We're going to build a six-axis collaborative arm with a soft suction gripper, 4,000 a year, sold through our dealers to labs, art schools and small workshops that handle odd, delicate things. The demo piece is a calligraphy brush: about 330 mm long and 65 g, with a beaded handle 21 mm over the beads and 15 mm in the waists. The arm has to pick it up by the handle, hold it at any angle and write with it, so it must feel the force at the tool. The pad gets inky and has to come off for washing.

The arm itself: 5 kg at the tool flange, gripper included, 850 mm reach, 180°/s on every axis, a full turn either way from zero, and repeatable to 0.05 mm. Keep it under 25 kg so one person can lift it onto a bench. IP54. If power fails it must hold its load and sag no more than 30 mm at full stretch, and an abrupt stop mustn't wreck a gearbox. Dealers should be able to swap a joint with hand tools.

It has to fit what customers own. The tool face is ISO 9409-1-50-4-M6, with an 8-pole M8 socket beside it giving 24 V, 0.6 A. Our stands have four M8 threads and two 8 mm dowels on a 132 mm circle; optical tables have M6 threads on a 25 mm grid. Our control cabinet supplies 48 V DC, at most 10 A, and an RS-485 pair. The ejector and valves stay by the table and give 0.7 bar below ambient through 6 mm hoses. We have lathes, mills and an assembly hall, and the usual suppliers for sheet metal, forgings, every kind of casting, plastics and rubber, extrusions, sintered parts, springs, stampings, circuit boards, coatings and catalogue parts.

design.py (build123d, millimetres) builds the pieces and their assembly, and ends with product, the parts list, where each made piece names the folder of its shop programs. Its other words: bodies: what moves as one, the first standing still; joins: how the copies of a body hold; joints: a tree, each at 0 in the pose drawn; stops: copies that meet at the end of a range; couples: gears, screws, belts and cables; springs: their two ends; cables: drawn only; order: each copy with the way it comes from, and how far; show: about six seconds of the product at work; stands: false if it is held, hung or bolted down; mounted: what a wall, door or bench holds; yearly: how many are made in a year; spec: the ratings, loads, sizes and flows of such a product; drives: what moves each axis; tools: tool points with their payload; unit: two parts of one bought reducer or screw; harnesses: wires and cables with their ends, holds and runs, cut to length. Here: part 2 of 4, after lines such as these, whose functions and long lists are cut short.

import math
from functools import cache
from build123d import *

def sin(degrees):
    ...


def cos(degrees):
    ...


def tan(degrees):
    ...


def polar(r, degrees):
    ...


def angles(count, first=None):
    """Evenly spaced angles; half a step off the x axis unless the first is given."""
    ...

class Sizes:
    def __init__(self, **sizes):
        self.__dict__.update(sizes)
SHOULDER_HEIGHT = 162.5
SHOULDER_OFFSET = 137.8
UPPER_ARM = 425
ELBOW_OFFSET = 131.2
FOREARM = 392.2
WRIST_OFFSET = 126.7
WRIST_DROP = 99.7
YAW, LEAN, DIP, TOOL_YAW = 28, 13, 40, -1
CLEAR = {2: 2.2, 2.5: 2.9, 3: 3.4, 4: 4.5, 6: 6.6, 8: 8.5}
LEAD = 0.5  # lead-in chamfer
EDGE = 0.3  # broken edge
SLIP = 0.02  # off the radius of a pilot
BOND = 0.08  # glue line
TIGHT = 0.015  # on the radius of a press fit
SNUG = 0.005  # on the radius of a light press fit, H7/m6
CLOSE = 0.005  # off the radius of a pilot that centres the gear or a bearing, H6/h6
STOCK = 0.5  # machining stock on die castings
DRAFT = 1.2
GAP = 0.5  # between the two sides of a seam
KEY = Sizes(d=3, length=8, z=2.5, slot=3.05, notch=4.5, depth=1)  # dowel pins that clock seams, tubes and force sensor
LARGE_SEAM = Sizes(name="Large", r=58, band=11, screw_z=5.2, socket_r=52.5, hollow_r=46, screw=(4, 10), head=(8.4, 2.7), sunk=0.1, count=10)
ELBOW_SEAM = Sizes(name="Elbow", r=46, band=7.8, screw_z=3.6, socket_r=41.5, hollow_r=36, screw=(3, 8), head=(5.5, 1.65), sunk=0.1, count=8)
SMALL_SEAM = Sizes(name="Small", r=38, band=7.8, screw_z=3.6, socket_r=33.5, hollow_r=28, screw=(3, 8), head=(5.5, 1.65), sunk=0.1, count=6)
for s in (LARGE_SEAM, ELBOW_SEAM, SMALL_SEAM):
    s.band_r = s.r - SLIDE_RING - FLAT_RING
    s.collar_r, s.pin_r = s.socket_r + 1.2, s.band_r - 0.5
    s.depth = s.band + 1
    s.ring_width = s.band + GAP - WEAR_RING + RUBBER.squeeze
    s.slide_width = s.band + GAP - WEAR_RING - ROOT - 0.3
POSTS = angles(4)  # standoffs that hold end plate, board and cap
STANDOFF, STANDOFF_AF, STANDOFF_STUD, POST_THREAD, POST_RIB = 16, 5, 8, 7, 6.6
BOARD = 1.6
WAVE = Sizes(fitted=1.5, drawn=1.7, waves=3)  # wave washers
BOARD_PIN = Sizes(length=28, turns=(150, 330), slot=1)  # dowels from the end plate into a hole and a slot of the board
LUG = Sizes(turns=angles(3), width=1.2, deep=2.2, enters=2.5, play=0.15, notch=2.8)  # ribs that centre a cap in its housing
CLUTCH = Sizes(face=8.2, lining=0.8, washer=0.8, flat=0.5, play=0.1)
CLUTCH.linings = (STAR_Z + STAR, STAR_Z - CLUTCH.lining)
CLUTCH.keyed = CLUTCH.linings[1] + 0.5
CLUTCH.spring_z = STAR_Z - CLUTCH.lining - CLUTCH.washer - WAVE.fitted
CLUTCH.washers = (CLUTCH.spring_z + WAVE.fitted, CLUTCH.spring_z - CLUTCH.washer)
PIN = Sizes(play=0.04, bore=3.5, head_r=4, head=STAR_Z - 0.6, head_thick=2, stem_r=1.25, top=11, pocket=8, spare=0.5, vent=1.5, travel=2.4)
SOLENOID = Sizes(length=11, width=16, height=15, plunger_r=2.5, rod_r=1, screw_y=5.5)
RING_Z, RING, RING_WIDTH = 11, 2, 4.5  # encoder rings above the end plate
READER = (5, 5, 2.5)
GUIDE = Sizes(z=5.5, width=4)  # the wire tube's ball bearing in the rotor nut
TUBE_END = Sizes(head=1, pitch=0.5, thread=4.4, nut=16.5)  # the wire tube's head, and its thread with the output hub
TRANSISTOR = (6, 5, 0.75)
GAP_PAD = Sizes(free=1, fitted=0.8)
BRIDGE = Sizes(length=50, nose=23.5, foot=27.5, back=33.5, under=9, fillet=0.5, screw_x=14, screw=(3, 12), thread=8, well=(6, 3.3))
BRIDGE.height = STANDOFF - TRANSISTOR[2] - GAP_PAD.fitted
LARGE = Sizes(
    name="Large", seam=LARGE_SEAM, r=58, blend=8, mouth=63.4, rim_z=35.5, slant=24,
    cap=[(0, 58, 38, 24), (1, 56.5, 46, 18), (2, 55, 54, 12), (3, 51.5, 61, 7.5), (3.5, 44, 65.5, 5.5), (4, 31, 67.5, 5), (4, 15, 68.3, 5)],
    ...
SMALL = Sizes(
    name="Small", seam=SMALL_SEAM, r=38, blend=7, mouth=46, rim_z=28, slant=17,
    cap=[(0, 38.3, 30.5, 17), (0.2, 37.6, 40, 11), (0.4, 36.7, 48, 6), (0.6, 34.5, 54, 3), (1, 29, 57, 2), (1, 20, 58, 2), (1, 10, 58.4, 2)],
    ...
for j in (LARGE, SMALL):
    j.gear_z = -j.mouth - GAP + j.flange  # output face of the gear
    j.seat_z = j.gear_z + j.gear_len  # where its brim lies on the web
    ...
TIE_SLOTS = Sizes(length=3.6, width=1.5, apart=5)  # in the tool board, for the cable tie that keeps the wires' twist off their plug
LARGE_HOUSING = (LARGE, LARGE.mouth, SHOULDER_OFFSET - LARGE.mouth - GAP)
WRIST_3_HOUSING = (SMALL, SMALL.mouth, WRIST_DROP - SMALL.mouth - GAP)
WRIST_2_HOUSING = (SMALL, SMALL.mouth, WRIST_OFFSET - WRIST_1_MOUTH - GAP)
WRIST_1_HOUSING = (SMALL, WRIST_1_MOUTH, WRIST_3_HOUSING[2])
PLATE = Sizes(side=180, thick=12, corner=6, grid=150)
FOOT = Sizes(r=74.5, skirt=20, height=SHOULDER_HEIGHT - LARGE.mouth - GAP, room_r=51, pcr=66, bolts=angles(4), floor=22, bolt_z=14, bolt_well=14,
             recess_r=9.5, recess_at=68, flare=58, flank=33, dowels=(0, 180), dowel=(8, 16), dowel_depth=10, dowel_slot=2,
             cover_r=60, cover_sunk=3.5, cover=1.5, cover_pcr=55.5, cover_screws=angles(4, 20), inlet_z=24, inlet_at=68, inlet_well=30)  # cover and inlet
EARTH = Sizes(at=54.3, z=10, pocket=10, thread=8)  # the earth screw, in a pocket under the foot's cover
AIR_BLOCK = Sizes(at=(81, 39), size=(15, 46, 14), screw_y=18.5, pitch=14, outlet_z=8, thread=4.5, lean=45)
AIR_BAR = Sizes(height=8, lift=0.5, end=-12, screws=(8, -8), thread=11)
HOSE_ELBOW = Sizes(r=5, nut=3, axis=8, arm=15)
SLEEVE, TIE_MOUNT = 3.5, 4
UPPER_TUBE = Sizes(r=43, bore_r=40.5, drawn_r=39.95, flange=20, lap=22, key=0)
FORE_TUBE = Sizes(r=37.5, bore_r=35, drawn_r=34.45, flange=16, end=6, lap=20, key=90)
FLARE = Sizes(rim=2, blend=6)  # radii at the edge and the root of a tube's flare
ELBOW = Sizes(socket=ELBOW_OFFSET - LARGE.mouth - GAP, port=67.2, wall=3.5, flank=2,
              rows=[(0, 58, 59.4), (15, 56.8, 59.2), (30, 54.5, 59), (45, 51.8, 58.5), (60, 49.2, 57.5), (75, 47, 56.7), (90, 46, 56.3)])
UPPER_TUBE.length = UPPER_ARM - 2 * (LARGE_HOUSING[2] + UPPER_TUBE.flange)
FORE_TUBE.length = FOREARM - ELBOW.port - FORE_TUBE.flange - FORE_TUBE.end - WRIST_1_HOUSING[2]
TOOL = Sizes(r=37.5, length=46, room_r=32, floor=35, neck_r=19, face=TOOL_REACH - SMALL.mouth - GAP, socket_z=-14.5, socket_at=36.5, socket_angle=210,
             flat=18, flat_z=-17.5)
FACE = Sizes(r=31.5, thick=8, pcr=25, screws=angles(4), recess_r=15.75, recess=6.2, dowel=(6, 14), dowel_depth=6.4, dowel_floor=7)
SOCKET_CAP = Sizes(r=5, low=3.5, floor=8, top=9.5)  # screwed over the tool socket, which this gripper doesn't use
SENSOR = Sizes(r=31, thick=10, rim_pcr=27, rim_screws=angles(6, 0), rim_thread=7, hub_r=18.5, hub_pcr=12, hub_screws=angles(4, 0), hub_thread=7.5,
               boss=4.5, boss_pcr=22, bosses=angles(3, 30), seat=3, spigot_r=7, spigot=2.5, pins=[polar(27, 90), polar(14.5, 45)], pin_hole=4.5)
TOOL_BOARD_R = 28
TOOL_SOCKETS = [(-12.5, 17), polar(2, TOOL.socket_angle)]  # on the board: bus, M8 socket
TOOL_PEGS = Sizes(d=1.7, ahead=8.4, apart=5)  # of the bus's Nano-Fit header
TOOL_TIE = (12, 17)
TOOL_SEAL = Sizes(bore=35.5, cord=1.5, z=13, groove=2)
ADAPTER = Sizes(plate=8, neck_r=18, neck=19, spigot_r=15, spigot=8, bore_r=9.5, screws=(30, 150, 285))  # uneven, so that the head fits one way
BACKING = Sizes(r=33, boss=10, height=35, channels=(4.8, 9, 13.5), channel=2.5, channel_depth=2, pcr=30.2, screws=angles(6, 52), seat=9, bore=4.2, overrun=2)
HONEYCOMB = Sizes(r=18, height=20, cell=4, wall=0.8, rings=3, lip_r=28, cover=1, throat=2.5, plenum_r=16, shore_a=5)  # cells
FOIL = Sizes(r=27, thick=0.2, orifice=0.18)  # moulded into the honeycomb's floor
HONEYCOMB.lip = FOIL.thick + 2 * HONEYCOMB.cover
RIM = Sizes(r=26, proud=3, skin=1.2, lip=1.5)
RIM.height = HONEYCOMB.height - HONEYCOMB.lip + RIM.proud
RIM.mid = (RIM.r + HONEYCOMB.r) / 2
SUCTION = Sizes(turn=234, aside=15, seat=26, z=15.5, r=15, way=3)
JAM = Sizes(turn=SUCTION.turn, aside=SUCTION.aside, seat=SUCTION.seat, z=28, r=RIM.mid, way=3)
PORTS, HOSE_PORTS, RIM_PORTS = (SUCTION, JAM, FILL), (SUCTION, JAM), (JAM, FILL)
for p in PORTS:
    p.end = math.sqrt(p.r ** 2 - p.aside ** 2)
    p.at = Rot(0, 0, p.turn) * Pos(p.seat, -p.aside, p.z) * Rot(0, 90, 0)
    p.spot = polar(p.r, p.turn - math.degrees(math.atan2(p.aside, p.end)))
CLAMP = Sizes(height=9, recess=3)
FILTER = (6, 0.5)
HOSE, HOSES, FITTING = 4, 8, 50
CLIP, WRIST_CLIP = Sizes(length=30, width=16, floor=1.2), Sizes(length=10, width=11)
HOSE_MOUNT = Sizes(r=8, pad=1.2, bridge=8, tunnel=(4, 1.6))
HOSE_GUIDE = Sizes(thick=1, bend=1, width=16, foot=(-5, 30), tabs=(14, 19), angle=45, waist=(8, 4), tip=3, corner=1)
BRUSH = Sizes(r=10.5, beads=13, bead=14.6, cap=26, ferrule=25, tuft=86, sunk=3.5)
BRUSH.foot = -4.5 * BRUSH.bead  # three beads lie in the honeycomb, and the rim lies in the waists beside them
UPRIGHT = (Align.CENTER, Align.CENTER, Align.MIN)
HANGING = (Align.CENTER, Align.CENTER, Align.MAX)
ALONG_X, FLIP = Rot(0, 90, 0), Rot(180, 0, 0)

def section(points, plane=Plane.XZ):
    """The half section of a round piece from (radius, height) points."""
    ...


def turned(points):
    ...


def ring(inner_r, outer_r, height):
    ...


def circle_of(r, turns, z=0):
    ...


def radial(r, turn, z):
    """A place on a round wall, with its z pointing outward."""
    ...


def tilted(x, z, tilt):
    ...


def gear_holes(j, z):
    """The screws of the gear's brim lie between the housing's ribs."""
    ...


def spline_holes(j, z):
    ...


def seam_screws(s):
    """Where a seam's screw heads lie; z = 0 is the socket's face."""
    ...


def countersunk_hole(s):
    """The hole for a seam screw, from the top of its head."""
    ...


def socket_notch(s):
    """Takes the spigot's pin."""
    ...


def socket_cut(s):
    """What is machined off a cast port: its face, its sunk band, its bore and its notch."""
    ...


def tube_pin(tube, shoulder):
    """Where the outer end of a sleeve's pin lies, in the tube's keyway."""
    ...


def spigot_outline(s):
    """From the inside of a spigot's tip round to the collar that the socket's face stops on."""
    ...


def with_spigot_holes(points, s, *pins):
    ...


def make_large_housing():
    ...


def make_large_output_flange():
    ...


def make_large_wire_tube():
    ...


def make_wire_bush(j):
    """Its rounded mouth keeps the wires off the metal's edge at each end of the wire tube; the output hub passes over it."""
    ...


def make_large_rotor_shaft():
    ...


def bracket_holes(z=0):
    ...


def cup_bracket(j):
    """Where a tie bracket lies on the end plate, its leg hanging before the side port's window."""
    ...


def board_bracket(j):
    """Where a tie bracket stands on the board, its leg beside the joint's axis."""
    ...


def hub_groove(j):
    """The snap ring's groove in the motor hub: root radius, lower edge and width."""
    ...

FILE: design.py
# ================================================================ bought parts inside a joint
def raceway(j, play):
    """The vee in which the crossed rollers run, from below upward; z = 0 is the gear's output face."""
    r, z = j.spline_r + 1 + play, j.gear_len - 1.5 - j.race_len / 2
    return [(r, z - 2.5), (r + 2.5, z), (r, z + 2.5)]


def make_roller_outer_ring(j):
    low, high, r = j.gear_len - j.race_len, j.gear_len - 3, j.spline_r + 1.05
    with BuildPart() as piece:
        revolve(section([(r, low), *raceway(j, 0.05), (r, high), (j.gear_r - CLOSE, high), (j.gear_r - CLOSE, low)]), Axis.Z)
        with Locations(*gear_holes(j, high)):
            Hole(CLEAR[j.gear_screw[0]] / 2)
    return piece.part


def make_roller_inner_ring(j):
    high, r = j.gear_len - 3.5, j.spline_r + 1
    with BuildPart() as piece:
        revolve(section([(j.flex_r + 1, j.spline_len), (r, j.spline_len), *raceway(j, 0), (r, high), (j.flex_r + 1, high)]), Axis.Z)
        with Locations(*spline_holes(j, j.spline_len)):
            Cylinder(j.spline_screw[0] / 2, 3 * j.spline_screw[0], align=UPRIGHT, mode=Mode.SUBTRACT)
    return piece.part


def make_circular_spline(j):
    with BuildPart() as piece:
        revolve(section([(j.flex_r + 0.05, 0), (j.spline_r - 2 * CLOSE, 0, LEAD), (j.spline_r - 2 * CLOSE, j.spline_len), (j.flex_r + 0.05, j.spline_len)]), Axis.Z)
        with Locations(*spline_holes(j, j.spline_len)):
            Hole(CLEAR[j.spline_screw[0]] / 2)
    return piece.part


def make_flexspline(j):
    """A hat: thin toothed sleeve, diaphragm and brim."""
    r, top = j.flex_r, j.gear_len
    with BuildPart() as piece:
        revolve(section([(r - 0.8, 1), (r, 1), (r, top - 1.8, 0.6), (j.brim_r, top - 1.8), (j.brim_r, top - 3), (j.gear_r - CLOSE, top - 3),
                         (j.gear_r - CLOSE, top, LEAD), (j.brim_r, top), (j.brim_r, top - 1), (r - 0.8, top - 1, 1)]), Axis.Z)
        with Locations(*gear_holes(j, top)):
            Hole(CLEAR[j.gear_screw[0]] / 2)
    return piece.part


def make_wave_generator(j):
    """Hub, cam and flexible bearing; the cam is drawn round"""
    r, hub_r = j.flex_r - 0.85, j.nose_r + 4
    return turned([(j.nose_r, 1), (r, 1, EDGE), (r, j.spline_len, EDGE), (hub_r, j.spline_len), (hub_r, 1 + j.cam_len), (j.nose_r, 1 + j.cam_len, EDGE)])


def make_stator(j):
    """Lamination stack with its potted end turns."""
    inner, outer, top = j.air_r + 2.5, j.stator_r - 2, j.stack + j.turns
    return turned([(j.air_r, 0), (inner, 0), (inner, -j.turns, 1), (outer, -j.turns, 1), (outer, 0), (j.stator_r - SLIP, 0, EDGE), (j.stator_r - SLIP, j.stack),
                   (outer + 1.5, j.stack), (outer + 1.5, top, 1), (inner, top, 1), (inner, j.stack), (j.air_r, j.stack)])


def make_magnet_rotor(j):
    return turned([(j.rotor_r, 0, EDGE), (j.air_r - 0.5, 0), (j.air_r - 0.5, j.stack), (j.rotor_r, j.stack)])


def ball_track(r, width):
    return [(r, width / 3), (r + width / 6, width / 2), (r, 2 * width / 3)]


def rotor_bearing(j):
    """Radii of bore, ball track and outside, and width."""
    return j.journal_r, j.inner_ring_r, j.bearing_r, j.bearing[2]


def tube_bearing(j):
    return j.tube_r, j.tube_r + 1, j.guide_r, GUIDE.width


def make_bearing_inner(bore_r, track_r, outer_r, width):
    edge = min(EDGE, (outer_r - bore_r) / 15)
    return turned([(bore_r, 0, edge), (track_r, 0), *ball_track(track_r, width), (track_r, width), (bore_r, width, edge)])


def make_bearing_outer(bore_r, track_r, outer_r, width):
    edge, r = min(EDGE, (outer_r - bore_r) / 15), track_r + 0.05
    return turned([(r, 0), (outer_r, 0, edge), (outer_r, width, edge), (r, width), *ball_track(r, width)[::-1]])


def snap_ring(inner_r, snap):
    """A plain ring without lugs, which would foul the shaft of a thin bearing."""
    with BuildPart() as piece:
        with BuildSketch():
            Circle(inner_r + snap.wall)
            Circle(inner_r, mode=Mode.SUBTRACT)
            with Locations((0, inner_r)):
                Rectangle(inner_r / 3, 3 * snap.wall, mode=Mode.SUBTRACT)
        extrude(amount=snap.thick)
    return piece.part


def make_bearing_snap_ring(j):
    return snap_ring(j.bearing_r + j.bore_snap.groove - j.bore_snap.wall, j.bore_snap)


def make_clutch_snap_ring(j):
    return snap_ring(hub_groove(j)[0], j.hub_snap)


def make_shaft_seal(shaft, bore, width):
    """z = 0 is its back; the lip faces the gear's grease, and is drawn a little into the shaft."""
    r, case_r = shaft / 2, bore / 2 + TIGHT
    return turned([(r + 1, 0), (case_r, 0, LEAD), (case_r, width), (case_r - 0.9, width), (case_r - 0.9, 0.9), (r + 1.5, 0.9), (r + 0.8, width - 0.4),
                   (r + 0.2, width - 0.4), (r - 0.15, width - 0.8)])


def make_clutch_lining(j):
    return ring(j.skirt_r + 3 * CLUTCH.play, j.clutch_r, CLUTCH.lining)


def make_wave_washer(w):
    """Drawn a little into the two faces that it presses on."""
    swing, middle = (WAVE.drawn - w.thick) / 2, (WAVE.fitted - w.thick) / 2
    rims = [Edge.make_spline([Vector(*polar(d / 2, turn), middle + swing * cos(WAVE.waves * turn)) for turn in angles(8 * WAVE.waves, 0)], periodic=True)
            for d in (w.bore, w.d)]
    with BuildPart() as piece:
        add(Solid.extrude(Face.make_surface_from_curves(*rims), (0, 0, w.thick)))
    return piece.part


def make_transistor():
    with BuildPart() as piece:
        Box(*TRANSISTOR, align=HANGING)
    return piece.part


def make_gap_pad():
    """Drawn at its free thickness, into the transistors that squeeze it."""
    with BuildPart() as piece:
        Box(BRIDGE.length, BRIDGE.back - BRIDGE.nose, GAP_PAD.free, align=(Align.CENTER, Align.MIN, Align.MIN))
    return piece.part


def make_encoder_ring(r):
    return turned([(r, 0, EDGE), (r + RING_WIDTH, 0), (r + RING_WIDTH, RING), (r, RING)])


def make_encoder_reader():
    with BuildPart() as piece:
        Box(*READER, align=HANGING)
    return piece.part


def make_solenoid():
    s = SOLENOID
    with BuildPart() as piece:
        Box(s.length, s.width, s.height, align=UPRIGHT)
        revolve(section([(0, 0), (s.rod_r + 0.05, 0), (s.rod_r + 0.05, 3), (s.plunger_r + 0.05, 3), (s.plunger_r + 0.05, 11 + PIN.travel),
                         (s.rod_r, 11 + PIN.travel), (s.rod_r, s.height), (0, s.height)]), Axis.Z, mode=Mode.SUBTRACT)
        with Locations((0, s.screw_y, 0), (0, -s.screw_y, 0)):
            Cylinder(1, 5, align=UPRIGHT, mode=Mode.SUBTRACT)
    return piece.part


def make_solenoid_plunger():
    """Pulled in, so that its rod holds the brake pin down."""
    s, tip = SOLENOID, PIN.top - STANDOFF - BOARD
    return turned([(0, tip), (s.rod_r, tip), (s.rod_r, 3), (s.plunger_r, 3), (s.plunger_r, 11), (0, 11)])


# ================================================================ boards
def tie_slots(at, turn):
    """Each side of a bundle that runs at this angle."""
    with BuildSketch() as slots:
        with Locations(Pos(*at) * Rot(0, 0, turn)), GridLocations(0, TIE_SLOTS.apart, 1, 2):
            SlotOverall(TIE_SLOTS.length, TIE_SLOTS.width)
    return slots.sketch


def small_screws(j):
    """Where the screws of solenoid and tie bracket pass through a drive board."""
    return [(-j.pin_r, SOLENOID.screw_y), (-j.pin_r, -SOLENOID.screw_y), *[tuple((board_bracket(j) * hole).position)[:2] for hole in bracket_holes()]]


def transistor_spots(j):
    """In a row under the board: the low and the high side of each phase."""
    return [((2.5 - k) * j.fet_pitch, j.fet_row) for k in range(6)]


def drive_board(j):
    """With its tie bracket off, its eye and notches pass the plugs, so that it comes off with the wires left in the arm."""
    hole, slot = BOARD_PIN.turns
    with BuildPart() as piece:
        with BuildSketch():
            Circle(j.plate_r)
            with PolarLocations(j.cup_r + 9, 2, 0, 180):
                RectangleRounded(20, j.notch, 2, mode=Mode.SUBTRACT)
            Circle(j.eye_r, mode=Mode.SUBTRACT)
            with Locations(polar(j.dowel_r, hole)):
                Circle(KEY.slot / 2, mode=Mode.SUBTRACT)
            with Locations(polar(j.dowel_r, slot)):
                SlotCenterToCenter(BOARD_PIN.slot, KEY.slot, rotation=slot, mode=Mode.SUBTRACT)
            if j is SMALL:
                with Locations(*circle_of(j.plate_r, LUG.turns)):
                    Circle(LUG.notch, mode=Mode.SUBTRACT)
            with Locations(*circle_of(j.post_r, POSTS), (-j.pin_r, 0)):
                Circle(1.6, mode=Mode.SUBTRACT)
            with Locations(*small_screws(j)):
                Circle(CLEAR[2] / 2, mode=Mode.SUBTRACT)
        extrude(amount=BOARD)
    return piece.part


def make_large_drive_board():
    return drive_board(LARGE)


def make_small_drive_board():
    return drive_board(SMALL)


def tool_board_blank():
    slots = tie_slots(TOOL_TIE, 0)
    with BuildPart() as piece:
        with BuildSketch():
            Circle(TOOL_BOARD_R)
            add(slots, mode=Mode.SUBTRACT)
            with Locations(*circle_of(SENSOR.boss_pcr, SENSOR.bosses)):
                Circle(1.6, mode=Mode.SUBTRACT)
        extrude(amount=BOARD)
    return piece.part


def make_tool_board():
    blank, (x, y) = tool_board_blank(), TOOL_SOCKETS[0]
    with BuildPart() as piece:
        add(blank)
        with Locations((x + TOOL_PEGS.ahead, y)), GridLocations(0, TOOL_PEGS.apart, 1, 2):
            Hole(TOOL_PEGS.d / 2)
    return piece.part


# ================================================================ base
def table_holes():
    return [(x * PLATE.grid / 2, y * PLATE.grid / 2) for x, y in ((1, 1), (-1, 1), (-1, -1), (1, -1))]


def air_block_holes():
    return [(AIR_BLOCK.at[0], AIR_BLOCK.at[1] + way * AIR_BLOCK.screw_y) for way in (1, -1)]


def air_bar_screws(x):
    """Where the screws that hold the air block's bar to the foot pass this distance from its middle."""
    return [Pos(x, y, AIR_BAR.height / 2) * ALONG_X for y in AIR_BAR.screws]


def make_air_block_bar():
    """Flat bar; y = 0 is the foot's middle."""
    width, end = AIR_BLOCK.size[0], AIR_BAR.end
    length = AIR_BLOCK.at[1] + AIR_BLOCK.size[1] / 2 - end
    with BuildPart() as piece:
        with Locations((0, end + length / 2, 0)):
            Box(width, length, AIR_BAR.height, align=UPRIGHT)
        with Locations(*[(0, y, 0) for _, y in air_block_holes()]):
            Cylinder(2, AIR_BAR.height, align=UPRIGHT, mode=Mode.SUBTRACT)
        with Locations(*air_bar_screws(width / 2)):
            Cylinder(CLEAR[4] / 2, width, align=HANGING, mode=Mode.SUBTRACT)
    return piece.part


def make_base_plate():
    with BuildPart() as piece:
        with BuildSketch():
            RectangleRounded(PLATE.side, PLATE.side, PLATE.corner)
            with Locations(*table_holes()):
                Circle(CLEAR[6] / 2, mode=Mode.SUBTRACT)
            with Locations(*circle_of(FOOT.pcr, FOOT.bolts)):
                Circle(4, mode=Mode.SUBTRACT)
            with Locations(*circle_of(FOOT.pcr, FOOT.dowels)):
                Circle(FOOT.dowel[0] / 2 - TIGHT, mode=Mode.SUBTRACT)
        extrude(amount=PLATE.thick)
    return piece.part


def foot_outline():
    f, s = FOOT, LARGE_SEAM
    return [(f.cover_r, 0, EDGE), (f.r, 0, LEAD), (f.r, f.skirt), (s.r, f.height - s.band), (s.band_r, f.height - s.band), (s.band_r, f.height),
            (s.socket_r, f.height, EDGE), (s.socket_r, f.height - s.depth), (f.room_r, f.height - s.depth), (f.room_r, f.cover_sunk), (f.cover_r, f.cover_sunk)]


def make_foot():
    f = FOOT
    flank = polar(f.recess_r, 90 + f.flare)
    far = (flank[0] + f.flank * cos(f.flare), flank[1] + f.flank * sin(f.flare))
    with BuildSketch() as recess:
        with BuildLine():
            ThreePointArc(flank, (-f.recess_r, 0), (flank[0], -flank[1]))
            Polyline((flank[0], -flank[1]), (far[0], -far[1]), far, flank)
        make_face()
    with BuildPart() as piece:
        revolve(section(foot_outline()), Axis.Z)
        with BuildSketch(Plane.XY.offset(f.floor)):
            with PolarLocations(f.recess_at, len(f.bolts), f.bolts[0]):
                add(recess.sketch)
        extrude(amount=f.height, mode=Mode.SUBTRACT)
        with Locations(*circle_of(f.pcr, f.bolts, f.floor)):
            Cylinder(CLEAR[8] / 2, f.floor, align=HANGING, mode=Mode.SUBTRACT)
            Cylinder(f.bolt_well / 2, f.floor - f.bolt_z, align=HANGING, mode=Mode.SUBTRACT)
        # A round hole and a slot, so that the dowels' distance needn't agree.
        with BuildSketch():
            with Locations(polar(f.pcr, f.dowels[0])):
                Circle(f.dowel[0] / 2 + TIGHT)
            with Locations(polar(f.pcr, f.dowels[1])):
                SlotCenterToCenter(f.dowel_slot, f.dowel[0] + 2 * TIGHT)
        extrude(amount=f.dowel_depth, mode=Mode.SUBTRACT)
        with BuildSketch():
            with Locations((EARTH.at - 5, 0)):
                SlotCenterToCenter(10, EARTH.pocket)
        extrude(amount=EARTH.z, mode=Mode.SUBTRACT)
        with Locations((EARTH.at, 0, EARTH.z)):
            Cylinder(1.5, EARTH.thread, align=UPRIGHT, mode=Mode.SUBTRACT)
        # The flat and the threads for the air block's bar.
        with Locations((AIR_BLOCK.at[0], 0, 0)):
            Box(AIR_BLOCK.size[0], f.r, f.height, align=UPRIGHT, mode=Mode.SUBTRACT)
        with Locations(*[Pos(AIR_BLOCK.at[0], 0, AIR_BAR.lift) * place for place in air_bar_screws(-AIR_BLOCK.size[0] / 2)]):
            Cylinder(2, AIR_BAR.thread, align=HANGING, mode=Mode.SUBTRACT)
        add(Pos(0, 0, f.height) * socket_notch(LARGE_SEAM), mode=Mode.SUBTRACT)
        with Locations(*circle_of(f.cover_pcr, f.cover_screws, f.cover_sunk)):
            Cylinder(1.5, 8, align=UPRIGHT, mode=Mode.SUBTRACT)
        with Locations(radial(f.inlet_at, 90, f.inlet_z)):
            Cylinder(f.inlet_well / 2, 10, align=UPRIGHT, mode=Mode.SUBTRACT)
            Cylinder(8, 22, align=HANGING, mode=Mode.SUBTRACT)
        add([Pos(0, 0, f.height) * place * countersunk_hole(LARGE_SEAM) for place in seam_screws(LARGE_SEAM)], mode=Mode.SUBTRACT)
    return piece.part


def make_foot_cover():
    with BuildPart() as piece:
        with BuildSketch():
            Circle(FOOT.cover_r - 0.5)
            with Locations(*circle_of(FOOT.cover_pcr, FOOT.cover_screws)):
                Circle(CLEAR[3] / 2, mode=Mode.SUBTRACT)
        extrude(amount=FOOT.cover)
    return piece.part


# ================================================================ upper arm, elbow and forearm
def tube_flange_outline(s, tube):
    """A spigot for the seam, a flare, and a sleeve that is pinned and bonded into the tube."""
    sleeve_r, end = tube.bore_r - BOND, tube.flange + tube.lap
    return [*spigot_outline(s), (s.collar_r, GAP), (s.r, GAP, EDGE), (s.r, 4, -FLARE.rim), (tube.r, tube.flange - 3.5, -FLARE.blend), (tube.r, tube.flange),
            (sleeve_r, tube.flange), (sleeve_r, end, 1), (sleeve_r - SLEEVE, end), (sleeve_r - SLEEVE, tube.flange - 6), (s.hollow_r, 2)]


def make_upper_arm_flange():
    return with_spigot_holes(tube_flange_outline(LARGE_SEAM, UPPER_TUBE), LARGE_SEAM, tube_pin(UPPER_TUBE, UPPER_TUBE.flange))


def make_forearm_flange():
    return with_spigot_holes(tube_flange_outline(ELBOW_SEAM, FORE_TUBE), ELBOW_SEAM, tube_pin(FORE_TUBE, FORE_TUBE.flange))


def forearm_end_outline():
    s, tube = SMALL_SEAM, FORE_TUBE
    sleeve_r, end = tube.bore_r - BOND, tube.end + tube.lap
    return [*spigot_outline(s), (s.collar_r, GAP), (tube.r, GAP, EDGE), (tube.r, tube.end), (sleeve_r, tube.end), (sleeve_r, end, 1),
            (sleeve_r - SLEEVE, end), (sleeve_r - SLEEVE, tube.end), (s.hollow_r, 2)]


def make_forearm_end():
    return with_spigot_holes(forearm_end_outline(), SMALL_SEAM, tube_pin(FORE_TUBE, FORE_TUBE.end))


def link_tube(tube):
    """Bored at each end for a sleeve. One keyway takes the pins of both sleeves, and so keeps the axes at its ends parallel."""
    seat = tube.lap + 2
    with BuildPart() as piece:
        revolve(section([(tube.bore_r, 0, LEAD), (tube.r, 0), (tube.r, tube.length), (tube.bore_r, tube.length, LEAD), (tube.bore_r, tube.length - seat),
                         (tube.drawn_r, tube.length - seat), (tube.drawn_r, seat), (tube.bore_r, seat)]), Axis.Z)
        Box(tube.bore_r + KEY.depth, KEY.slot, tube.length, align=(Align.MIN, Align.CENTER, Align.MIN), mode=Mode.SUBTRACT)
    return piece.part


def make_upper_arm_tube():
    return link_tube(UPPER_TUBE)


def make_forearm_tube():
    return link_tube(FORE_TUBE)


ELBOW_SOCKETS = ((Pos(0, 0, ELBOW.socket), LARGE_SEAM), (Pos(ELBOW.port, 0, 0) * ALONG_X, ELBOW_SEAM))


def elbow_bend(wall):
    corner = Vector(ELBOW.port - ELBOW_SEAM.band, 0, ELBOW.socket - LARGE_SEAM.band)
    with BuildPart() as bend:
        for turn, r, distance in ELBOW.rows:
            inward = Vector(cos(turn), 0, sin(turn))
            with BuildSketch(Plane(corner - inward * distance, inward, (-sin(turn), 0, cos(turn)))):
                Ellipse(r - wall, r - wall - ELBOW.flank * sin(2 * turn))
        loft()
        for place, s in ELBOW_SOCKETS:
            with Locations(place * Pos(0, 0, -s.band)):
                Cylinder(s.band_r + STOCK, s.band + STOCK + wall, align=UPRIGHT)
    return bend.part


def elbow_cores():
    """The tapered room that a slide can reach from each socket."""
    return [place * turned([(0, -depth), (s.socket_r - 0.3 - depth * tan(DRAFT), -depth), (s.socket_r - 0.3, STOCK + 1), (0, STOCK + 1)])
            for (place, s), depth in zip(ELBOW_SOCKETS, (115, 50))]


@cache
def elbow_room():
    bend, cores = elbow_bend(ELBOW.wall), elbow_cores()
    with BuildPart() as room:
        add(cores)
        add(bend, mode=Mode.INTERSECT)
    return room.part


def make_elbow():
    bend, room = elbow_bend(0), elbow_room()
    with BuildPart() as piece:
        add(bend)
        add(room, mode=Mode.SUBTRACT)
        for socket, s in ELBOW_SOCKETS:
            add(socket * socket_cut(s), mode=Mode.SUBTRACT)
            add([socket * place * countersunk_hole(s) for place in seam_screws(s)], mode=Mode.SUBTRACT)
    return piece.part


# ================================================================ tool end
def tool_housing_outline():
    """The tool flange lies in a recess of its face, and the force sensor in a close seat."""
    t, s, recess, seat = TOOL, SMALL_SEAM, FACE.thick + GAP - TOOL.face, SENSOR.seat - TOOL.floor
    return [(t.neck_r, recess, 1), (FACE.r + GAP, recess), (FACE.r + GAP, -t.length, EDGE), (t.r, -t.length, 3), (t.r, -s.band), (s.band_r, -s.band), (s.band_r, 0),
            (s.socket_r, 0, EDGE), (s.socket_r, -s.depth), (t.room_r, -s.depth), (t.room_r, seat), (SENSOR.r + SLIP, seat, EDGE), (SENSOR.r + SLIP, -t.floor),
            (t.neck_r, -t.floor, EDGE)]


def make_tool_housing():
    with BuildPart() as piece:
        revolve(section(tool_housing_outline()), Axis.Z)
        with Locations(*circle_of(SENSOR.rim_pcr, SENSOR.rim_screws, -TOOL.floor)):
            Cylinder(1.5, SENSOR.rim_thread, align=HANGING, mode=Mode.SUBTRACT)
        with Locations((*SENSOR.pins[0], -TOOL.floor)):
            Cylinder(KEY.d / 2 + TIGHT, SENSOR.pin_hole, align=HANGING, mode=Mode.SUBTRACT)
        add(socket_notch(SMALL_SEAM), mode=Mode.SUBTRACT)
        with Locations(radial(TOOL.socket_at, TOOL.socket_angle, TOOL.flat_z)):
            Box(TOOL.flat, TOOL.r, 3, align=UPRIGHT, mode=Mode.SUBTRACT)
        with Locations(radial(TOOL.socket_at, TOOL.socket_angle, TOOL.socket_z)):
            Cylinder(4, 7, align=HANGING, mode=Mode.SUBTRACT)
        add([place * countersunk_hole(SMALL_SEAM) for place in seam_screws(SMALL_SEAM)], mode=Mode.SUBTRACT)
    return piece.part


def tool_flange_outline():
    """z = 0 is the tool face; the neck reaches back to the hub of the force sensor, and takes its spigot."""
    neck_r, top = TOOL.neck_r - 0.2, TOOL.face - TOOL.floor
    return [(FACE.recess_r, 0, LEAD), (FACE.r, 0, LEAD), (FACE.r, FACE.thick, EDGE), (neck_r, FACE.thick), (neck_r, top, LEAD), (SENSOR.spigot_r + SLIP, top, EDGE),
            (SENSOR.spigot_r + SLIP, top - SENSOR.seat), (0, top - SENSOR.seat), (0, FACE.recess), (FACE.recess_r, FACE.recess)]


def make_tool_flange():
    seal = TOOL_SEAL
    with BuildPart() as piece:
        revolve(section(tool_flange_outline()), Axis.Z)
        add(Pos(0, 0, seal.z - seal.groove / 2) * ring(seal.bore / 2, TOOL.neck_r, seal.groove), mode=Mode.SUBTRACT)
        with Locations(*circle_of(FACE.pcr, FACE.screws)):
            Cylinder(3, FACE.thick, align=UPRIGHT, mode=Mode.SUBTRACT)
        # The dowel's hole is blind, so that no dowel can reach the housing and bridge the force sensor.
        with Locations((FACE.pcr, 0)):
            Cylinder(FACE.dowel[0] / 2 + SNUG, FACE.dowel_depth, align=UPRIGHT, mode=Mode.SUBTRACT)
            Cylinder(FACE.dowel[0] / 2 - 0.1, FACE.dowel_floor, align=UPRIGHT, mode=Mode.SUBTRACT)
        with Locations(*circle_of(SENSOR.hub_pcr, SENSOR.hub_screws, TOOL.face - TOOL.floor)):
            Cylinder(2, SENSOR.hub_thread, align=HANGING, mode=Mode.SUBTRACT)
        with Locations((*SENSOR.pins[1], TOOL.face - TOOL.floor)):
            Cylinder(KEY.d / 2 + TIGHT, SENSOR.pin_hole, align=HANGING, mode=Mode.SUBTRACT)
    return piece.part


def make_force_sensor():
    """Rim and hub, joined by a gauged web; three bosses carry the tool board"""
    s = SENSOR
    with BuildPart() as piece:
        revolve(section([(0, -s.spigot), (s.spigot_r, -s.spigot, EDGE), (s.spigot_r, 0), (s.hub_r, 0), (s.hub_r, 5), (s.hub_r + 4, 5), (s.hub_r + 4, 0),
                         (s.r, 0, LEAD), (s.r, s.thick), (0, s.thick)]), Axis.Z)
        with Locations(*s.pins):
            Cylinder(KEY.d / 2 - SNUG, KEY.length / 2, align=UPRIGHT, mode=Mode.SUBTRACT)
        with Locations(*circle_of(s.boss_pcr, s.bosses, s.thick)):
            Cylinder(3, s.boss, align=UPRIGHT)
        with Locations((0, 0, s.thick)):
            Box(4, 6, s.boss, align=UPRIGHT)
        with Locations(*circle_of(s.boss_pcr, s.bosses, s.thick + s.boss)):
            Hole(1.5, 7)
        with Locations(*circle_of(s.rim_pcr, s.rim_screws, s.thick)):
            Hole(CLEAR[3] / 2)
        with Locations(*circle_of(s.hub_pcr, s.hub_screws, s.thick)):
            Hole(CLEAR[4] / 2)
    return piece.part


def make_panel_socket(thread, length, flats, nose, nose_length):
    """A round panel connector to IEC 61076-2; z = 0 is the face that it seats on."""
    with BuildPart() as piece:
        Cylinder(thread / 2, length, align=HANGING)
        with BuildSketch():
            RegularPolygon(flats / 2, 6, major_radius=False)
        extrude(amount=3)
        Cylinder(nose / 2, 3 + nose_length, align=UPRIGHT)
        with Locations((0, 0, 3 + nose_length)):
            Hole(nose / 2 - 1.2, nose_length - 1)
    return piece.part


def make_socket_cap():
    c = SOCKET_CAP
    return turned([(4, c.low), (c.r, c.low, EDGE), (c.r, c.top, -1), (0, c.top), (0, c.floor), (4, c.floor)])


# ================================================================ gripper
def neck_screws(z):
    return [radial(ADAPTER.neck_r - SMALL_SEAM.sunk, turn, z + ADAPTER.spigot / 2) for turn in ADAPTER.screws]


def adapter_outline():
    a, pilot_r = ADAPTER, FACE.recess_r - SLIP
    return [(a.bore_r, -3), (pilot_r, -3, LEAD), (pilot_r, 0), (FACE.r, 0, LEAD), (FACE.r, a.plate, LEAD), (a.neck_r, a.plate), (a.neck_r, a.neck, EDGE),
            (a.spigot_r - SLIP, a.neck), (a.spigot_r - SLIP, a.neck + a.spigot, LEAD), (a.bore_r, a.neck + a.spigot)]


def make_gripper_adapter():
    """Mates with ISO 9409-1-50-4-M6."""
    with BuildPart() as piece:
        revolve(section(adapter_outline()), Axis.Z)
        with BuildSketch():
            with Locations(*circle_of(FACE.pcr, FACE.screws)):
                Circle(CLEAR[6] / 2)
            with Locations((FACE.pcr, 0)):
                Circle(FACE.dowel[0] / 2 - TIGHT)
        extrude(amount=ADAPTER.plate, mode=Mode.SUBTRACT)
        with Locations(*neck_screws(ADAPTER.neck)):
            Cylinder(1.5, 10, align=HANGING, mode=Mode.SUBTRACT)
    return piece.part

def backing_outline():
    a, b = ADAPTER, BACKING
    return [(a.spigot_r, 0, LEAD), (a.neck_r, 0, EDGE), (a.neck_r, b.boss), (b.r, b.boss, LEAD), (b.r, b.height, EDGE),
            (0, b.height), (0, a.spigot + 0.5), (a.spigot_r, a.spigot + 0.5)]


def make_backing_plate():
    """One port leads to the channels behind the cells, and one through a mesh into the rim. The grains are poured in by the third, which lies open."""
    b = BACKING
    with BuildPart() as piece:
        revolve(section(backing_outline()), Axis.Z)
        with BuildSketch(Plane.XY.offset(b.height)):
            for r in reversed(b.channels):
                Circle(r + b.channel / 2)
                Circle(r - b.channel / 2, mode=Mode.SUBTRACT)
            SlotCenterToCenter(2 * b.channels[-1] - 1, b.channel, rotation=SUCTION.turn - 90)
        extrude(amount=-b.channel_depth, mode=Mode.SUBTRACT)
        for port in PORTS:
            depth = port.seat - port.end + b.overrun
            with Locations(port.at):
                Cylinder(b.seat / 2, b.seat, align=UPRIGHT, mode=Mode.SUBTRACT)
                Cylinder(2.5, 6, align=HANGING, mode=Mode.SUBTRACT)
            add(port.at * turned([(0, -depth - b.bore / 2 / tan(59)), (b.bore / 2, -depth), (b.bore / 2, 0), (0, 0)]), mode=Mode.SUBTRACT)
            with Locations((*port.spot, port.z)):
                Cylinder(port.way / 2, b.height, align=UPRIGHT, mode=Mode.SUBTRACT)
        with Locations((*JAM.spot, b.height)):
            Cylinder(FILTER[0] / 2, FILTER[1], align=HANGING, mode=Mode.SUBTRACT)
        with Locations(*circle_of(b.pcr, b.screws, b.height)):
            Hole(CLEAR[2.5] / 2)
        add([place * countersunk_hole(SMALL_SEAM) for place in neck_screws(0)], mode=Mode.SUBTRACT)
    return piece.part


def honeycomb_cells():
    h = HONEYCOMB
    pitch, span = h.cell + h.wall, range(-h.rings, h.rings + 1)
    return [(pitch * a * cos(30), pitch * (b + a / 2)) for a in span for b in span if abs(a + b) <= h.rings]


def make_orifice_foil():
    """One orifice for each cell, so that open cells don't spoil the vacuum: 24 of them leak 5.1 l/min, which leaves 0.45 bar behind 3.6 m of hose."""
    with BuildPart() as piece:
        with BuildSketch():
            Circle(FOIL.r)
            with Locations(*honeycomb_cells()):
                Circle(FOIL.orifice / 2, mode=Mode.SUBTRACT)
            for port in RIM_PORTS:
                with Locations(port.spot):
                    Circle(port.way / 2, mode=Mode.SUBTRACT)
        extrude(amount=FOIL.thick)
    return piece.part


def make_honeycomb():
    """Silicone of 5 Shore A, E = 0.25 MPa, moulded round the orifice foil. It is only clamped to the backing plate, and comes off to be washed.
    Sunk 3.5, the brush covers 13 cells, which pull with 8.1 N at 0.45 bar; the walls push back with 6.2 N, and their friction bears its 0.6 N."""
    h = HONEYCOMB
    with BuildPart() as piece:
        Cylinder(h.lip_r, h.lip, align=UPRIGHT)
        Cylinder(h.r, h.height, align=UPRIGHT)
        with BuildSketch(Plane.XY.offset(h.lip)):
            with Locations(*honeycomb_cells()):
                RegularPolygon(h.cell / 2, 6, major_radius=False)
        extrude(amount=h.height, mode=Mode.SUBTRACT)
        Cylinder(h.plenum_r, h.cover, align=UPRIGHT, mode=Mode.SUBTRACT)
        with Locations((0, 0, h.cover)):
            Cylinder(FOIL.r, FOIL.thick, align=UPRIGHT, mode=Mode.SUBTRACT)
        with Locations(*honeycomb_cells()):
            Cylinder(h.throat / 2, h.lip, align=UPRIGHT, mode=Mode.SUBTRACT)
        for port in RIM_PORTS:
            with Locations((*port.spot, h.lip)):
                Hole(port.way / 2)
    return piece.part


def rim_body(inset):
    """A ring with a round crown: the rim's outside, or with the skin taken off, its pouch."""
    half = RIM.r - RIM.mid
    with BuildPart() as body:
        with BuildSketch(Plane.XZ):
            with Locations((RIM.mid, RIM.height - half)):
                Circle(half - inset)
                Rectangle(2 * (half - inset), RIM.height - half, align=(Align.CENTER, Align.MAX))
        revolve(axis=Axis.Z)
    return body.part


def make_rim_skin():
    """A pouch of grains round the honeycomb, which stands proud, yields to the object, and goes hard round it under vacuum."""
    with BuildPart() as piece:
        add(rim_body(0))
        add(ring(RIM.mid, HONEYCOMB.lip_r, RIM.lip))
        add(rim_body(RIM.skin), mode=Mode.SUBTRACT)
    return piece.part


def make_jamming_fill():
    """The grains have flowed aside where the brush lies in the rim."""
    with BuildPart() as piece:
        add(rim_body(RIM.skin + 0.05))
        with Locations(Pos(0, 0, HONEYCOMB.height - HONEYCOMB.lip + BRUSH.r - BRUSH.sunk) * ALONG_X):
            Cylinder(BRUSH.r, 3 * RIM.r, mode=Mode.SUBTRACT)
    return piece.part


def clamp_ring_outline():
    lip_r, bore_r = HONEYCOMB.lip_r + 0.2, RIM.r + 0.1
    return [(lip_r, 0), (BACKING.r, 0, EDGE), (BACKING.r, CLAMP.height, 1), (bore_r, CLAMP.height, LEAD), (bore_r, CLAMP.recess, EDGE), (lip_r, CLAMP.recess)]


def make_clamp_ring():
    with BuildPart() as piece:
        revolve(section(clamp_ring_outline()), Axis.Z)
        with Locations(*circle_of(BACKING.pcr, BACKING.screws, CLAMP.height)):
            Hole(1.25)
    return piece.part


def make_fitting():
    """A straight fitting with an in-line filter: M5 stud, bowl, and push-in end with its release collar. The filter's element isn't drawn"""
    end = FITTING
    return turned([(1.25, -4), (2.5, -4, EDGE), (2.5, 0), (4, 0), (4, 7), (6, 8, -2), (6, 21, 0.8), (5, 21), (5, 25), (6, 25, 0.8), (6, end - 5, -2), (3.5, end - 3),
                   (3.5, end - 1.5), (4.5, end - 1.5), (4.5, end, EDGE), (HOSE / 2, end), (HOSE / 2, end - 14), (1.25, end - 14)])


def make_fill_plug():
    """Its knob is turned by hand."""
    return turned([(0, -4), (2.5, -4, EDGE), (2.5, 0), (4, 0), (4, 6), (5.5, 8, -2), (5.5, 17, -3), (2.5, 21, -1), (0, 21)])


def air_ports():
    """The air block's inlets and outlets."""
    b = AIR_BLOCK
    rows = (-b.pitch / 2, b.pitch / 2)
    return [Pos(-1, y, b.size[2]) for y in rows], [Pos(b.size[0] / 2, y, b.outlet_z) * ALONG_X * Rot(0, 0, 180 + b.lean) for y in rows]


def make_air_block():
    b, (inlets, outlets) = AIR_BLOCK, air_ports()
    with BuildPart() as piece:
        Box(*b.size, align=UPRIGHT)
        fillet(piece.edges().filter_by(Axis.Z), 3)
        chamfer(piece.edges().group_by(Axis.Z)[-1], LEAD)
        with Locations((0, b.screw_y, b.size[2]), (0, -b.screw_y, b.size[2])):
            Hole(CLEAR[4] / 2)
        with Locations(*inlets, *outlets):
            Cylinder(2.5, b.thread, align=HANGING, mode=Mode.SUBTRACT)
            Cylinder(1.5, 9, align=HANGING, mode=Mode.SUBTRACT)
    return piece.part


def make_supply_fitting():
    """M5 stud, hexagon and release collar. The 6 mm hoses from the ejector belong to the table and aren't drawn"""
    with BuildPart() as piece:
        with BuildSketch(Plane.XY.offset(4)):
            RegularPolygon(6, 6, major_radius=False)
            Circle(4, mode=Mode.SUBTRACT)
        extrude(amount=5)
        revolve(section([(1.25, -4), (2.5, -4, EDGE), (2.5, 0), (4, 0), (4, 3), (5, 4), (5, 9), (4.2, 9), (4.2, 10), (5.8, 10), (5.8, 11.5, EDGE), (3, 11.5),
                         (3, 1), (1.25, 1)]), Axis.Z)
    return piece.part


def make_hose_elbow():
    """It swivels on its M5 stud; the hose goes in along x."""
    e = HOSE_ELBOW
    with BuildPart() as piece:
        with BuildSketch():
            RegularPolygon(4, 6, major_radius=False)
        extrude(amount=e.nut)
        revolve(section([(0, -4), (2.5, -4, EDGE), (2.5, e.nut), (e.r, e.nut, LEAD), (e.r, e.axis + e.r + 1, -2), (0, e.axis + e.r + 1)]), Axis.Z)
        with Locations(Pos(0, 0, e.axis) * ALONG_X):
            add(turned([(0, 0), (4.4, 0), (4.4, e.arm - 3, LEAD), (3.2, e.arm - 3), (3.2, e.arm - 1.5), (4.4, e.arm - 1.5), (4.4, e.arm, EDGE), (0, e.arm)]))
            Cylinder(HOSE / 2, e.arm, align=UPRIGHT, mode=Mode.SUBTRACT)
        with Locations((0, 0, e.axis)):
            Cylinder(1.25, e.axis + 4, align=HANGING, mode=Mode.SUBTRACT)
    return piece.part


def make_strap(tube, band):
    """A strap or cable tie, pulled tight round a tube and the two hoses."""
    top = (tube.r + HOSES, band.crown / 2)
    leaves = math.degrees(math.acos(tube.r / math.hypot(*top)) + math.atan2(top[1], top[0]))
    with BuildSketch() as inside:
        Circle(tube.r)
        Polygon((0, 0), polar(tube.r, -leaves), (top[0], -top[1]), top, polar(tube.r, leaves), align=None)
    with BuildPart() as piece:
        with BuildSketch():
            offset(inside.sketch, band.thick)
            add(inside.sketch, mode=Mode.SUBTRACT)
        extrude(amount=band.width / 2, both=True)
    return piece.part


def make_hose_clip():
    """A self-adhesive saddle; its foam tape is drawn as part of it"""
    with BuildPart() as piece:
        with BuildSketch():
            with Locations((FORE_TUBE.r + CLIP.floor + HOSES / 2, 0)):
                RectangleRounded(HOSES + 5, CLIP.width, 1.5)
                Circle(HOSES / 2, mode=Mode.SUBTRACT)
                Rectangle(HOSES, 1.5, align=(Align.MIN, Align.CENTER), mode=Mode.SUBTRACT)
            Circle(FORE_TUBE.r, mode=Mode.SUBTRACT)
        extrude(amount=CLIP.length / 2, both=True)
    return piece.part


def make_wrist_clip():
    """A self-adhesive saddle that leads the hoses round the barrel of wrist 1; its foam tape is drawn as part of it"""
    with BuildPart() as piece:
        with BuildSketch(Plane.XZ):
            with Locations((0, CLIP.floor + HOSES / 2)):
                RectangleRounded(WRIST_CLIP.width, HOSES + 4, 1.5)
                Circle(HOSES / 2, mode=Mode.SUBTRACT)
                Rectangle(1.5, HOSES, align=(Align.CENTER, Align.MIN), mode=Mode.SUBTRACT)
        extrude(amount=WRIST_CLIP.length / 2, both=True)
        with Locations(Pos(0, 0, -SMALL.r) * ALONG_X):
            Cylinder(SMALL.r, 2 * WRIST_CLIP.width, mode=Mode.SUBTRACT)
    return piece.part


def make_hose_mount(j):
    """A self-adhesive four-way bridge for a cable tie, on a housing's barrel; its foam tape is drawn as part of it"""
    m = HOSE_MOUNT
    with BuildPart() as piece:
        Cylinder(m.r, 2 * m.pad)
        Box(m.bridge, m.bridge, TIE_MOUNT, align=UPRIGHT)
        with Locations(Pos(0, 0, m.pad), Pos(0, 0, m.pad) * Rot(0, 0, 90)):
            Box(m.bridge, *m.tunnel, align=UPRIGHT, mode=Mode.SUBTRACT)
        with Locations(Pos(0, 0, -j.r) * ALONG_X):
            Cylinder(j.r, 3 * m.r, mode=Mode.SUBTRACT)
    return piece.part


def guide_tab(length):
    """A tab's outline, from the end of its bend."""
    g = HOSE_GUIDE
    half, neck, far = g.width / 2, g.waist[0] / 2, length - g.tip
    near = far - g.waist[1]
    side = [(0, -half), *[(x, -y, -g.corner) for x, y in ((near, half), (near, neck), (far, neck), (far, half), (length, half))]]
    return [*side, *[(x, -y, *radius) for x, y, *radius in reversed(side)]]


def guide_roots():
    """Where the tabs begin: x along each one's underside."""
    g = HOSE_GUIDE
    outer = g.thick + g.bend
    return [Pos(x, 0, outer) * Rot(0, 0, turn) * Rot(0, -g.angle, 0) * Pos(0, 0, -outer) for x, turn in zip(g.foot, (180, 0))]


def make_hose_guide():
    """Takes the hoses from the loop of wrist 2, and holds that of wrist 3 off the housings."""
    g = HOSE_GUIDE
    with BuildPart() as piece:
        with BuildSketch():
            with Locations((sum(g.foot) / 2, 0)):
                Rectangle(g.foot[1] - g.foot[0], g.width)
        extrude(amount=g.thick)
        ends = piece.faces().filter_by(Axis.X).sort_by(Axis.X)
        for end, x, side, root, length in zip(ends, g.foot, (1, -1), guide_roots(), g.tabs):
            revolve(end, Axis((x, 0, g.thick + g.bend), (0, side, 0)), g.angle)
            extrude(section(guide_tab(length), Plane(root)), g.thick)
    return piece.part


def make_tie_mount(tube):
    """A self-adhesive bridge for a cable tie, inside a tube's sleeve"""
    r = tube.bore_r - BOND - SLEEVE
    with BuildPart() as piece:
        Cylinder(r, 12)
        with Locations((r, 0, 0)):
            Box(2 * TIE_MOUNT, 7, 12, mode=Mode.INTERSECT)
        with Locations((r - TIE_MOUNT / 2, 0, 0)):
            Box(1.6, 7, 4.5, mode=Mode.SUBTRACT)
    return piece.part


# ================================================================ the brush: z up from the foot of its beads
def make_brush_handle():
    with BuildPart() as piece:
        with BuildSketch(Plane.XZ):
            with BuildLine():
                waist, top = BRUSH.r - 3, BRUSH.beads * BRUSH.bead
                for k in range(BRUSH.beads):
                    ThreePointArc((waist, k * BRUSH.bead), (BRUSH.r, (k + 0.5) * BRUSH.bead), (waist, (k + 1) * BRUSH.bead))
                Polyline((waist, top), (0, top), (0, 0), (waist, 0))
            make_face()
        revolve(axis=Axis.Z)
    return piece.part


def make_brush_cap():
    return turned([(0, 0), (8, 0), (7.5, 10), (9, 18), (8, BRUSH.cap, 3), (0, BRUSH.cap)])


def make_brush_ferrule():
    return turned([(0, -BRUSH.ferrule), (10.5, -BRUSH.ferrule, 1), (9, -10), (8, 0), (0, 0)])


def make_brush_tuft():
    with BuildPart() as piece:
        with BuildSketch(Plane.XZ):
            with BuildLine():
                Spline((9.5, 0), (11.5, -30), (10, -70), (4, -BRUSH.tuft))
                Polyline((4, -BRUSH.tuft), (0, -BRUSH.tuft), (0, 0), (9.5, 0))
            make_face()
        revolve(axis=Axis.Z)
    return piece.part


# ================================================================ standard parts
def screw(head, d, length, key, top):
    with BuildPart() as piece:
        revolve(section([(0, -length), (d / 2, -length, 0.1 * d), *head, (0, top)]), Axis.Z)
        with BuildSketch(Plane.XY.offset(top)):
            RegularPolygon(key / 2, 6, major_radius=False)
        extrude(amount=-0.45 * d, mode=Mode.SUBTRACT)
    return piece.part


@cache
def make_cap_screw(d, length):
    """ISO 4762."""
    head, key = {2: (3.8, 1.5), 2.5: (4.5, 2), 3: (5.5, 2.5), 4: (7, 3), 6: (10, 5), 8: (13, 6)}[d]
    return screw([(d / 2, 0), (head / 2, 0), (head / 2, d, 0.1 * d)], d, length, key, d)


@cache
def make_button_screw(length):
    """ISO 7380, M3."""
    return screw([(1.5, 0), (2.85, 0), (2.85, 0.3), (2.3, 1.1), (1.3, 1.65)], 3, length, 2, 1.65)


@cache
def make_seam_screw(s):
    """ISO 14581; its six-lobed socket is drawn as a hexagon"""
    (d, length), (head, height) = s.screw, s.head
    return screw([(d / 2, -height), (head / 2, (head - d) / 2 - height), (head / 2, 0)], d, length, 0.7 * d, 0)


def make_nut():
    """ISO 4032, M2."""
    with BuildPart() as piece:
        with BuildSketch():
            RegularPolygon(2, 6, major_radius=False)
            Circle(1, mode=Mode.SUBTRACT)
        extrude(amount=1.6)
    return piece.part


@cache
def make_standoff(length):
    with BuildPart() as piece:
        with BuildSketch():
            RegularPolygon(STANDOFF_AF / 2, 6, major_radius=False)
        extrude(amount=length)
        Cylinder(1.5, STANDOFF_STUD, align=HANGING)
        with Locations((0, 0, length)):
            Hole(1.5, STANDOFF_STUD)
    return piece.part


def make_dowel(d, length):
    """ISO 2338."""
    return turned([(0, 0), (d / 2, 0, d / 10), (d / 2, length, d / 10), (0, length)])


def make_o_ring(bore, cord):
    with BuildPart() as piece:
        Torus((bore + cord) / 2, cord / 2)
    return piece.part


# ================================================================ where everything stands
UP = Vector(0, 0, 1)
SIDE, AHEAD = Vector(-cos(YAW), sin(YAW), 0), Vector(-sin(YAW), -cos(YAW), 0)
UPPER_WAY, FORE_WAY = UP * cos(LEAN) + AHEAD * sin(LEAN), AHEAD * cos(DIP) - UP * sin(DIP)
TOOL_WAY = Vector(sin(TOOL_YAW), -cos(TOOL_YAW), 0)


def frame(origin, x, z):
    return Location(Plane(origin, x, z))


AT_FOOT = Pos(0, 0, PLATE.thick)
AT_1 = frame(UP * (PLATE.thick + SHOULDER_HEIGHT), SIDE, UP)
AT_2 = frame(AT_1.position + SIDE * SHOULDER_OFFSET, UPPER_WAY, SIDE)
AT_3 = frame(AT_2.position + UPPER_WAY * UPPER_ARM, -UPPER_WAY, SIDE)
AT_ELBOW = frame(AT_3.position - SIDE * ELBOW_OFFSET, FORE_WAY, SIDE)
AT_4 = frame(AT_ELBOW.position + FORE_WAY * FOREARM, -FORE_WAY, -SIDE)
AT_5 = frame(AT_4.position + SIDE * WRIST_OFFSET, -SIDE, UP)
AT_6 = frame(AT_5.position - UP * WRIST_DROP, UP, -TOOL_WAY)
AT_TOOL = AT_6 * Pos(0, 0, -SMALL.mouth - GAP)
AT_SENSOR = AT_TOOL * Pos(0, 0, -TOOL.floor)
AT_FACE = AT_TOOL * Pos(0, 0, -TOOL.face)
AT_GRIPPER = AT_FACE * FLIP
AT_BACKING = AT_GRIPPER * Pos(0, 0, ADAPTER.neck)
AT_PAD = AT_BACKING * Pos(0, 0, BACKING.height)
AT_BRUSH = AT_PAD * Pos(BRUSH.foot, 0, HONEYCOMB.height + BRUSH.r - BRUSH.sunk) * ALONG_X
AT_INLET = AT_FOOT * radial(FOOT.inlet_at, 90, FOOT.inlet_z)
AT_EARTH = AT_FOOT * Pos(EARTH.at, 0, EARTH.z) * FLIP
AT_SOCKET = AT_TOOL * radial(TOOL.socket_at, TOOL.socket_angle, TOOL.socket_z)

# Each joint: its frame, its housing, the link that carries the housing and the link on its output.
LINKS = ["base", "shoulder", "upper arm", "forearm", "wrist 1", "wrist 2", "tool"]
JOINTS = [
    Sizes(name="base", at=AT_1, form=LARGE_HOUSING, housing="Large housing-1", flange="Large output flange-1", case="shoulder", output="base"),
    Sizes(name="shoulder", at=AT_2, form=LARGE_HOUSING, housing="Large housing-2", flange="Large output flange-2", case="upper arm", output="shoulder"),
    Sizes(name="elbow", at=AT_3, form=LARGE_HOUSING, housing="Large housing-3", flange="Large output flange-3", case="upper arm", output="forearm"),
    Sizes(name="wrist 1", at=AT_4, form=WRIST_1_HOUSING, housing="Wrist 1 housing-1", flange="Long output flange-1", case="forearm", output="wrist 1"),
    Sizes(name="wrist 2", at=AT_5, form=WRIST_2_HOUSING, housing="Wrist 2 housing-1", flange="Small output flange-1", case="wrist 1", output="wrist 2"),
    Sizes(name="wrist 3", at=AT_6, form=WRIST_3_HOUSING, housing="Wrist 3 housing-1", flange="Small output flange-2", case="wrist 2", output="tool"),
]
for number, joint in enumerate(JOINTS):
    joint.number, joint.size = number, joint.form[0]
    joint.port = joint.at * Pos(joint.form[2], 0, 0) * ALONG_X
BIG, WRISTS = JOINTS[:3], JOINTS[3:]
ANCHORED = [JOINTS[0], *WRISTS]  # the wires that come to their side ports twist

# Each seam: the socket's frame, its size, the link and the copy that has the socket. The first six take the joints' outputs.
SEAMS = [
    Sizes(at=AT_FOOT * Pos(0, 0, FOOT.height), size=LARGE_SEAM, link="base", socket="Foot-1"),
    Sizes(at=JOINTS[0].port, size=LARGE_SEAM, link="shoulder", socket=JOINTS[0].housing),
    Sizes(at=AT_ELBOW * ELBOW_SOCKETS[0][0], size=LARGE_SEAM, link="forearm", socket="Elbow-1"),
    Sizes(at=JOINTS[4].port, size=SMALL_SEAM, link="wrist 1", socket=JOINTS[4].housing),
    Sizes(at=JOINTS[5].port, size=SMALL_SEAM, link="wrist 2", socket=JOINTS[5].housing),
    Sizes(at=AT_TOOL, size=SMALL_SEAM, link="tool", socket="Tool housing-1"),
    Sizes(at=JOINTS[1].port, size=LARGE_SEAM, link="upper arm", socket=JOINTS[1].housing),
    Sizes(at=JOINTS[2].port, size=LARGE_SEAM, link="upper arm", socket=JOINTS[2].housing),
    Sizes(at=AT_ELBOW * ELBOW_SOCKETS[1][0], size=ELBOW_SEAM, link="forearm", socket="Elbow-1"),
    Sizes(at=JOINTS[3].port, size=SMALL_SEAM, link="forearm", socket=JOINTS[3].housing),
]
UPPER_ROOT, UPPER_TOP, FORE_ROOT, FORE_TIP = SEAMS[6:]
for joint, seam in zip(JOINTS, SEAMS):
    joint.seam = seam
    joint.out = seam.at * Pos(0, 0, joint.form[1] + GAP)  # the joint's frame, turned with its output
for number, (seam, spigot) in enumerate(zip(SEAMS, [*[k.flange for k in JOINTS], "Upper arm flange-1", "Upper arm flange-2", "Forearm flange-1", "Forearm end-1"]), 1):
    seam.spigot, seam.pin = spigot, f"Seam pin-{number}"
TUBE_PINS = [UPPER_ROOT.at * tube_pin(UPPER_TUBE, UPPER_TUBE.flange), UPPER_TOP.at * tube_pin(UPPER_TUBE, UPPER_TUBE.flange),
             FORE_ROOT.at * tube_pin(FORE_TUBE, FORE_TUBE.flange), FORE_TIP.at * tube_pin(FORE_TUBE, FORE_TUBE.end)]


def on_tube(seam, z, turn):
    return seam.at * Pos(0, 0, z) * Rot(0, 0, turn)


UPPER_STRAPS = [on_tube(UPPER_ROOT, 50, 65), on_tube(UPPER_ROOT, 190, 130)]
FORE_STRAPS = [on_tube(FORE_ROOT, 80, 120), on_tube(FORE_ROOT, 245, 140)]
AT_TIE, AT_CLIP = on_tube(FORE_ROOT, 30, 75), on_tube(FORE_ROOT, 152, 150)
AT_WRIST_CLIP = AT_4 * radial(SMALL.r, 125, 5)
# The hoses are tied to each link, so that no loop spans more than one joint
BASE_MOUNT, WRIST_MOUNTS = AT_1 * radial(LARGE.r, 310, -52), [AT_4 * radial(SMALL.r, 270, -20), AT_5 * radial(SMALL.r, 88, 15)]
AT_GUIDE = AT_6 * tilted(SMALL.cap[-1][0], *SMALL.cap[-1][2:]).location
AT_BAR = AT_FOOT * Pos(AIR_BLOCK.at[0], 0, AIR_BAR.lift)
AT_BLOCK = AT_BAR * Pos(0, AIR_BLOCK.at[1], AIR_BAR.height)
SUPPLY_FITTINGS, HOSE_ELBOWS = ([AT_BLOCK * place for place in places] for places in air_ports())
UPPER_MOUNTS = [on_tube(seam, 30, 180) for seam in (UPPER_ROOT, UPPER_TOP)]
BOARD_BRACKETS, CUP_BRACKETS = [k.at * board_bracket(k.size) for k in JOINTS], [k.at * cup_bracket(k.size) for k in ANCHORED]
BRACKET_SCREWS = [p * hole for places, z in ((BOARD_BRACKETS, -BOARD), (CUP_BRACKETS, 0)) for p in places for hole in bracket_holes(z)]


def point(place, x=0, y=0, z=0):
    return [round(v, 3) for v in (place * Pos(x, y, z)).position]


def way(place, x=0, y=0, z=1):
    return [round(v, 6) for v in (place * Pos(x, y, z)).position - place.position]


def in_cases(joints, piece, *places):
    """Copies of a piece in the housings of these joints; a number is a height on the axis."""
    return [k.at * (p if isinstance(p, Location) else Pos(0, 0, p)) * piece for k in joints for p in places]


def on_outputs(joints, piece, *places):
    return [k.out * (p if isinstance(p, Location) else Pos(0, 0, p)) * piece for k in joints for p in places]


def in_all(piece, places):
    """Copies of a piece that both sizes share; places gives its places for a size."""
    return [k.at * p * piece for k in JOINTS for p in places(k.size)]


def on_bands(size, piece, lift=0):
    return [seam.at * Pos(0, 0, lift - size.band) * piece for seam in SEAMS if seam.size is size]


def in_seams(size):
    return [seam.at * p * make_seam_screw(size) for seam in SEAMS if seam.size.screw == size.screw for p in seam_screws(seam.size)]


def from_below(places):
    return [place * FLIP for place in places]


def solenoid_place(j):
    return [Pos(-j.pin_r, 0, j.board_z + BOARD)]


def pillar_places(j, number=0):
    return circle_of(j.post_r, j.pillars[number][1], j.board_z + BOARD)


if __name__ == "__main__":
    L, S = LARGE, SMALL
    assembly = Compound(children=[
        Pos(0, 0, 0) * make_base_plate(),  # Base plate-1
        *[p * make_dowel(*FOOT.dowel) for p in circle_of(FOOT.pcr, FOOT.dowels, 3)],  # Foot dowel
        AT_FOOT * make_foot(),  # Foot-1
        *[AT_FOOT * p * make_cap_screw(8, 25) for p in circle_of(FOOT.pcr, FOOT.bolts, FOOT.bolt_z)],  # Foot bolt
        AT_FOOT * Pos(0, 0, FOOT.cover_sunk - FOOT.cover) * make_foot_cover(),  # Foot cover-1
        *[AT_FOOT * p * FLIP * make_button_screw(8) for p in circle_of(FOOT.cover_pcr, FOOT.cover_screws, FOOT.cover_sunk - FOOT.cover)],  # Cover screw
        AT_INLET * make_panel_socket(16, 10, 19, 12, 11),  # Base inlet-1
        AT_EARTH * Pos(0, 0, 0.8) * make_cap_screw(3, 6),  # Earth screw-1

        *in_cases(BIG, make_large_housing(), 0),  # Large housing
        *on_outputs(BIG, make_large_output_flange(), -L.mouth - GAP),  # Large output flange
        *in_cases(BIG, make_roller_outer_ring(L), L.gear_z),  # Large roller outer ring
        *in_cases(BIG, make_flexspline(L), L.gear_z),  # Large flexspline
        *on_outputs(BIG, make_roller_inner_ring(L), L.gear_z),  # Large roller inner ring
        *on_outputs(BIG, make_circular_spline(L), L.gear_z),  # Large circular spline
        *in_cases(BIG, make_wave_generator(L), L.gear_z),  # Large wave generator
        *in_cases(BIG, make_cap_screw(*L.gear_screw), *from_below(gear_holes(L, L.seat_z - L.race_len))),  # Large gear screw
        *on_outputs(BIG, make_cap_screw(*L.spline_screw), *from_below(spline_holes(L, L.gear_z - L.flange))),  # Large output screw
        *on_outputs(BIG, make_large_wire_tube(), 0),  # Large wire tube
        *on_outputs(BIG, make_wire_bush(L), L.tube_z, Pos(0, 0, L.deck_z + TUBE_END.nut) * FLIP),  # Large wire bush
        *on_outputs(BIG, make_bearing_inner(*tube_bearing(L)), L.deck_z + GUIDE.z),  # Large tube bearing inner
        *in_cases(BIG, make_bearing_outer(*tube_bearing(L)), L.deck_z + GUIDE.z),  # Large tube bearing outer
        *in_cases(BIG, make_shaft_seal(*L.web_seal), Pos(0, 0, L.seal_z + L.web_seal[2]) * FLIP),  # Large web seal
        *on_outputs(BIG, make_shaft_seal(*L.nose_seal), L.gear_z - L.nose_seal[2]),  # Large nose seal
        *in_cases(BIG, make_stator(L), L.stack_z),  # Large stator
        *in_cases(BIG, make_magnet_rotor(L), L.stack_z),  # Large magnet rotor
        *in_cases(BIG, make_large_rotor_shaft(), 0),  # Large rotor shaft
        *in_cases(BIG, make_bearing_inner(*rotor_bearing(L)), L.front_z, L.rear_z),  # Large bearing inner
        *in_cases(BIG, make_bearing_outer(*rotor_bearing(L)), L.front_z, L.rear_z),  # Large bearing outer
        *in_cases(BIG, make_bearing_snap_ring(L), L.snap_z),  # Large bearing snap ring
        *in_cases(BIG, make_wave_washer(L.preload), L.front_z - WAVE.fitted),  # Large preload washer
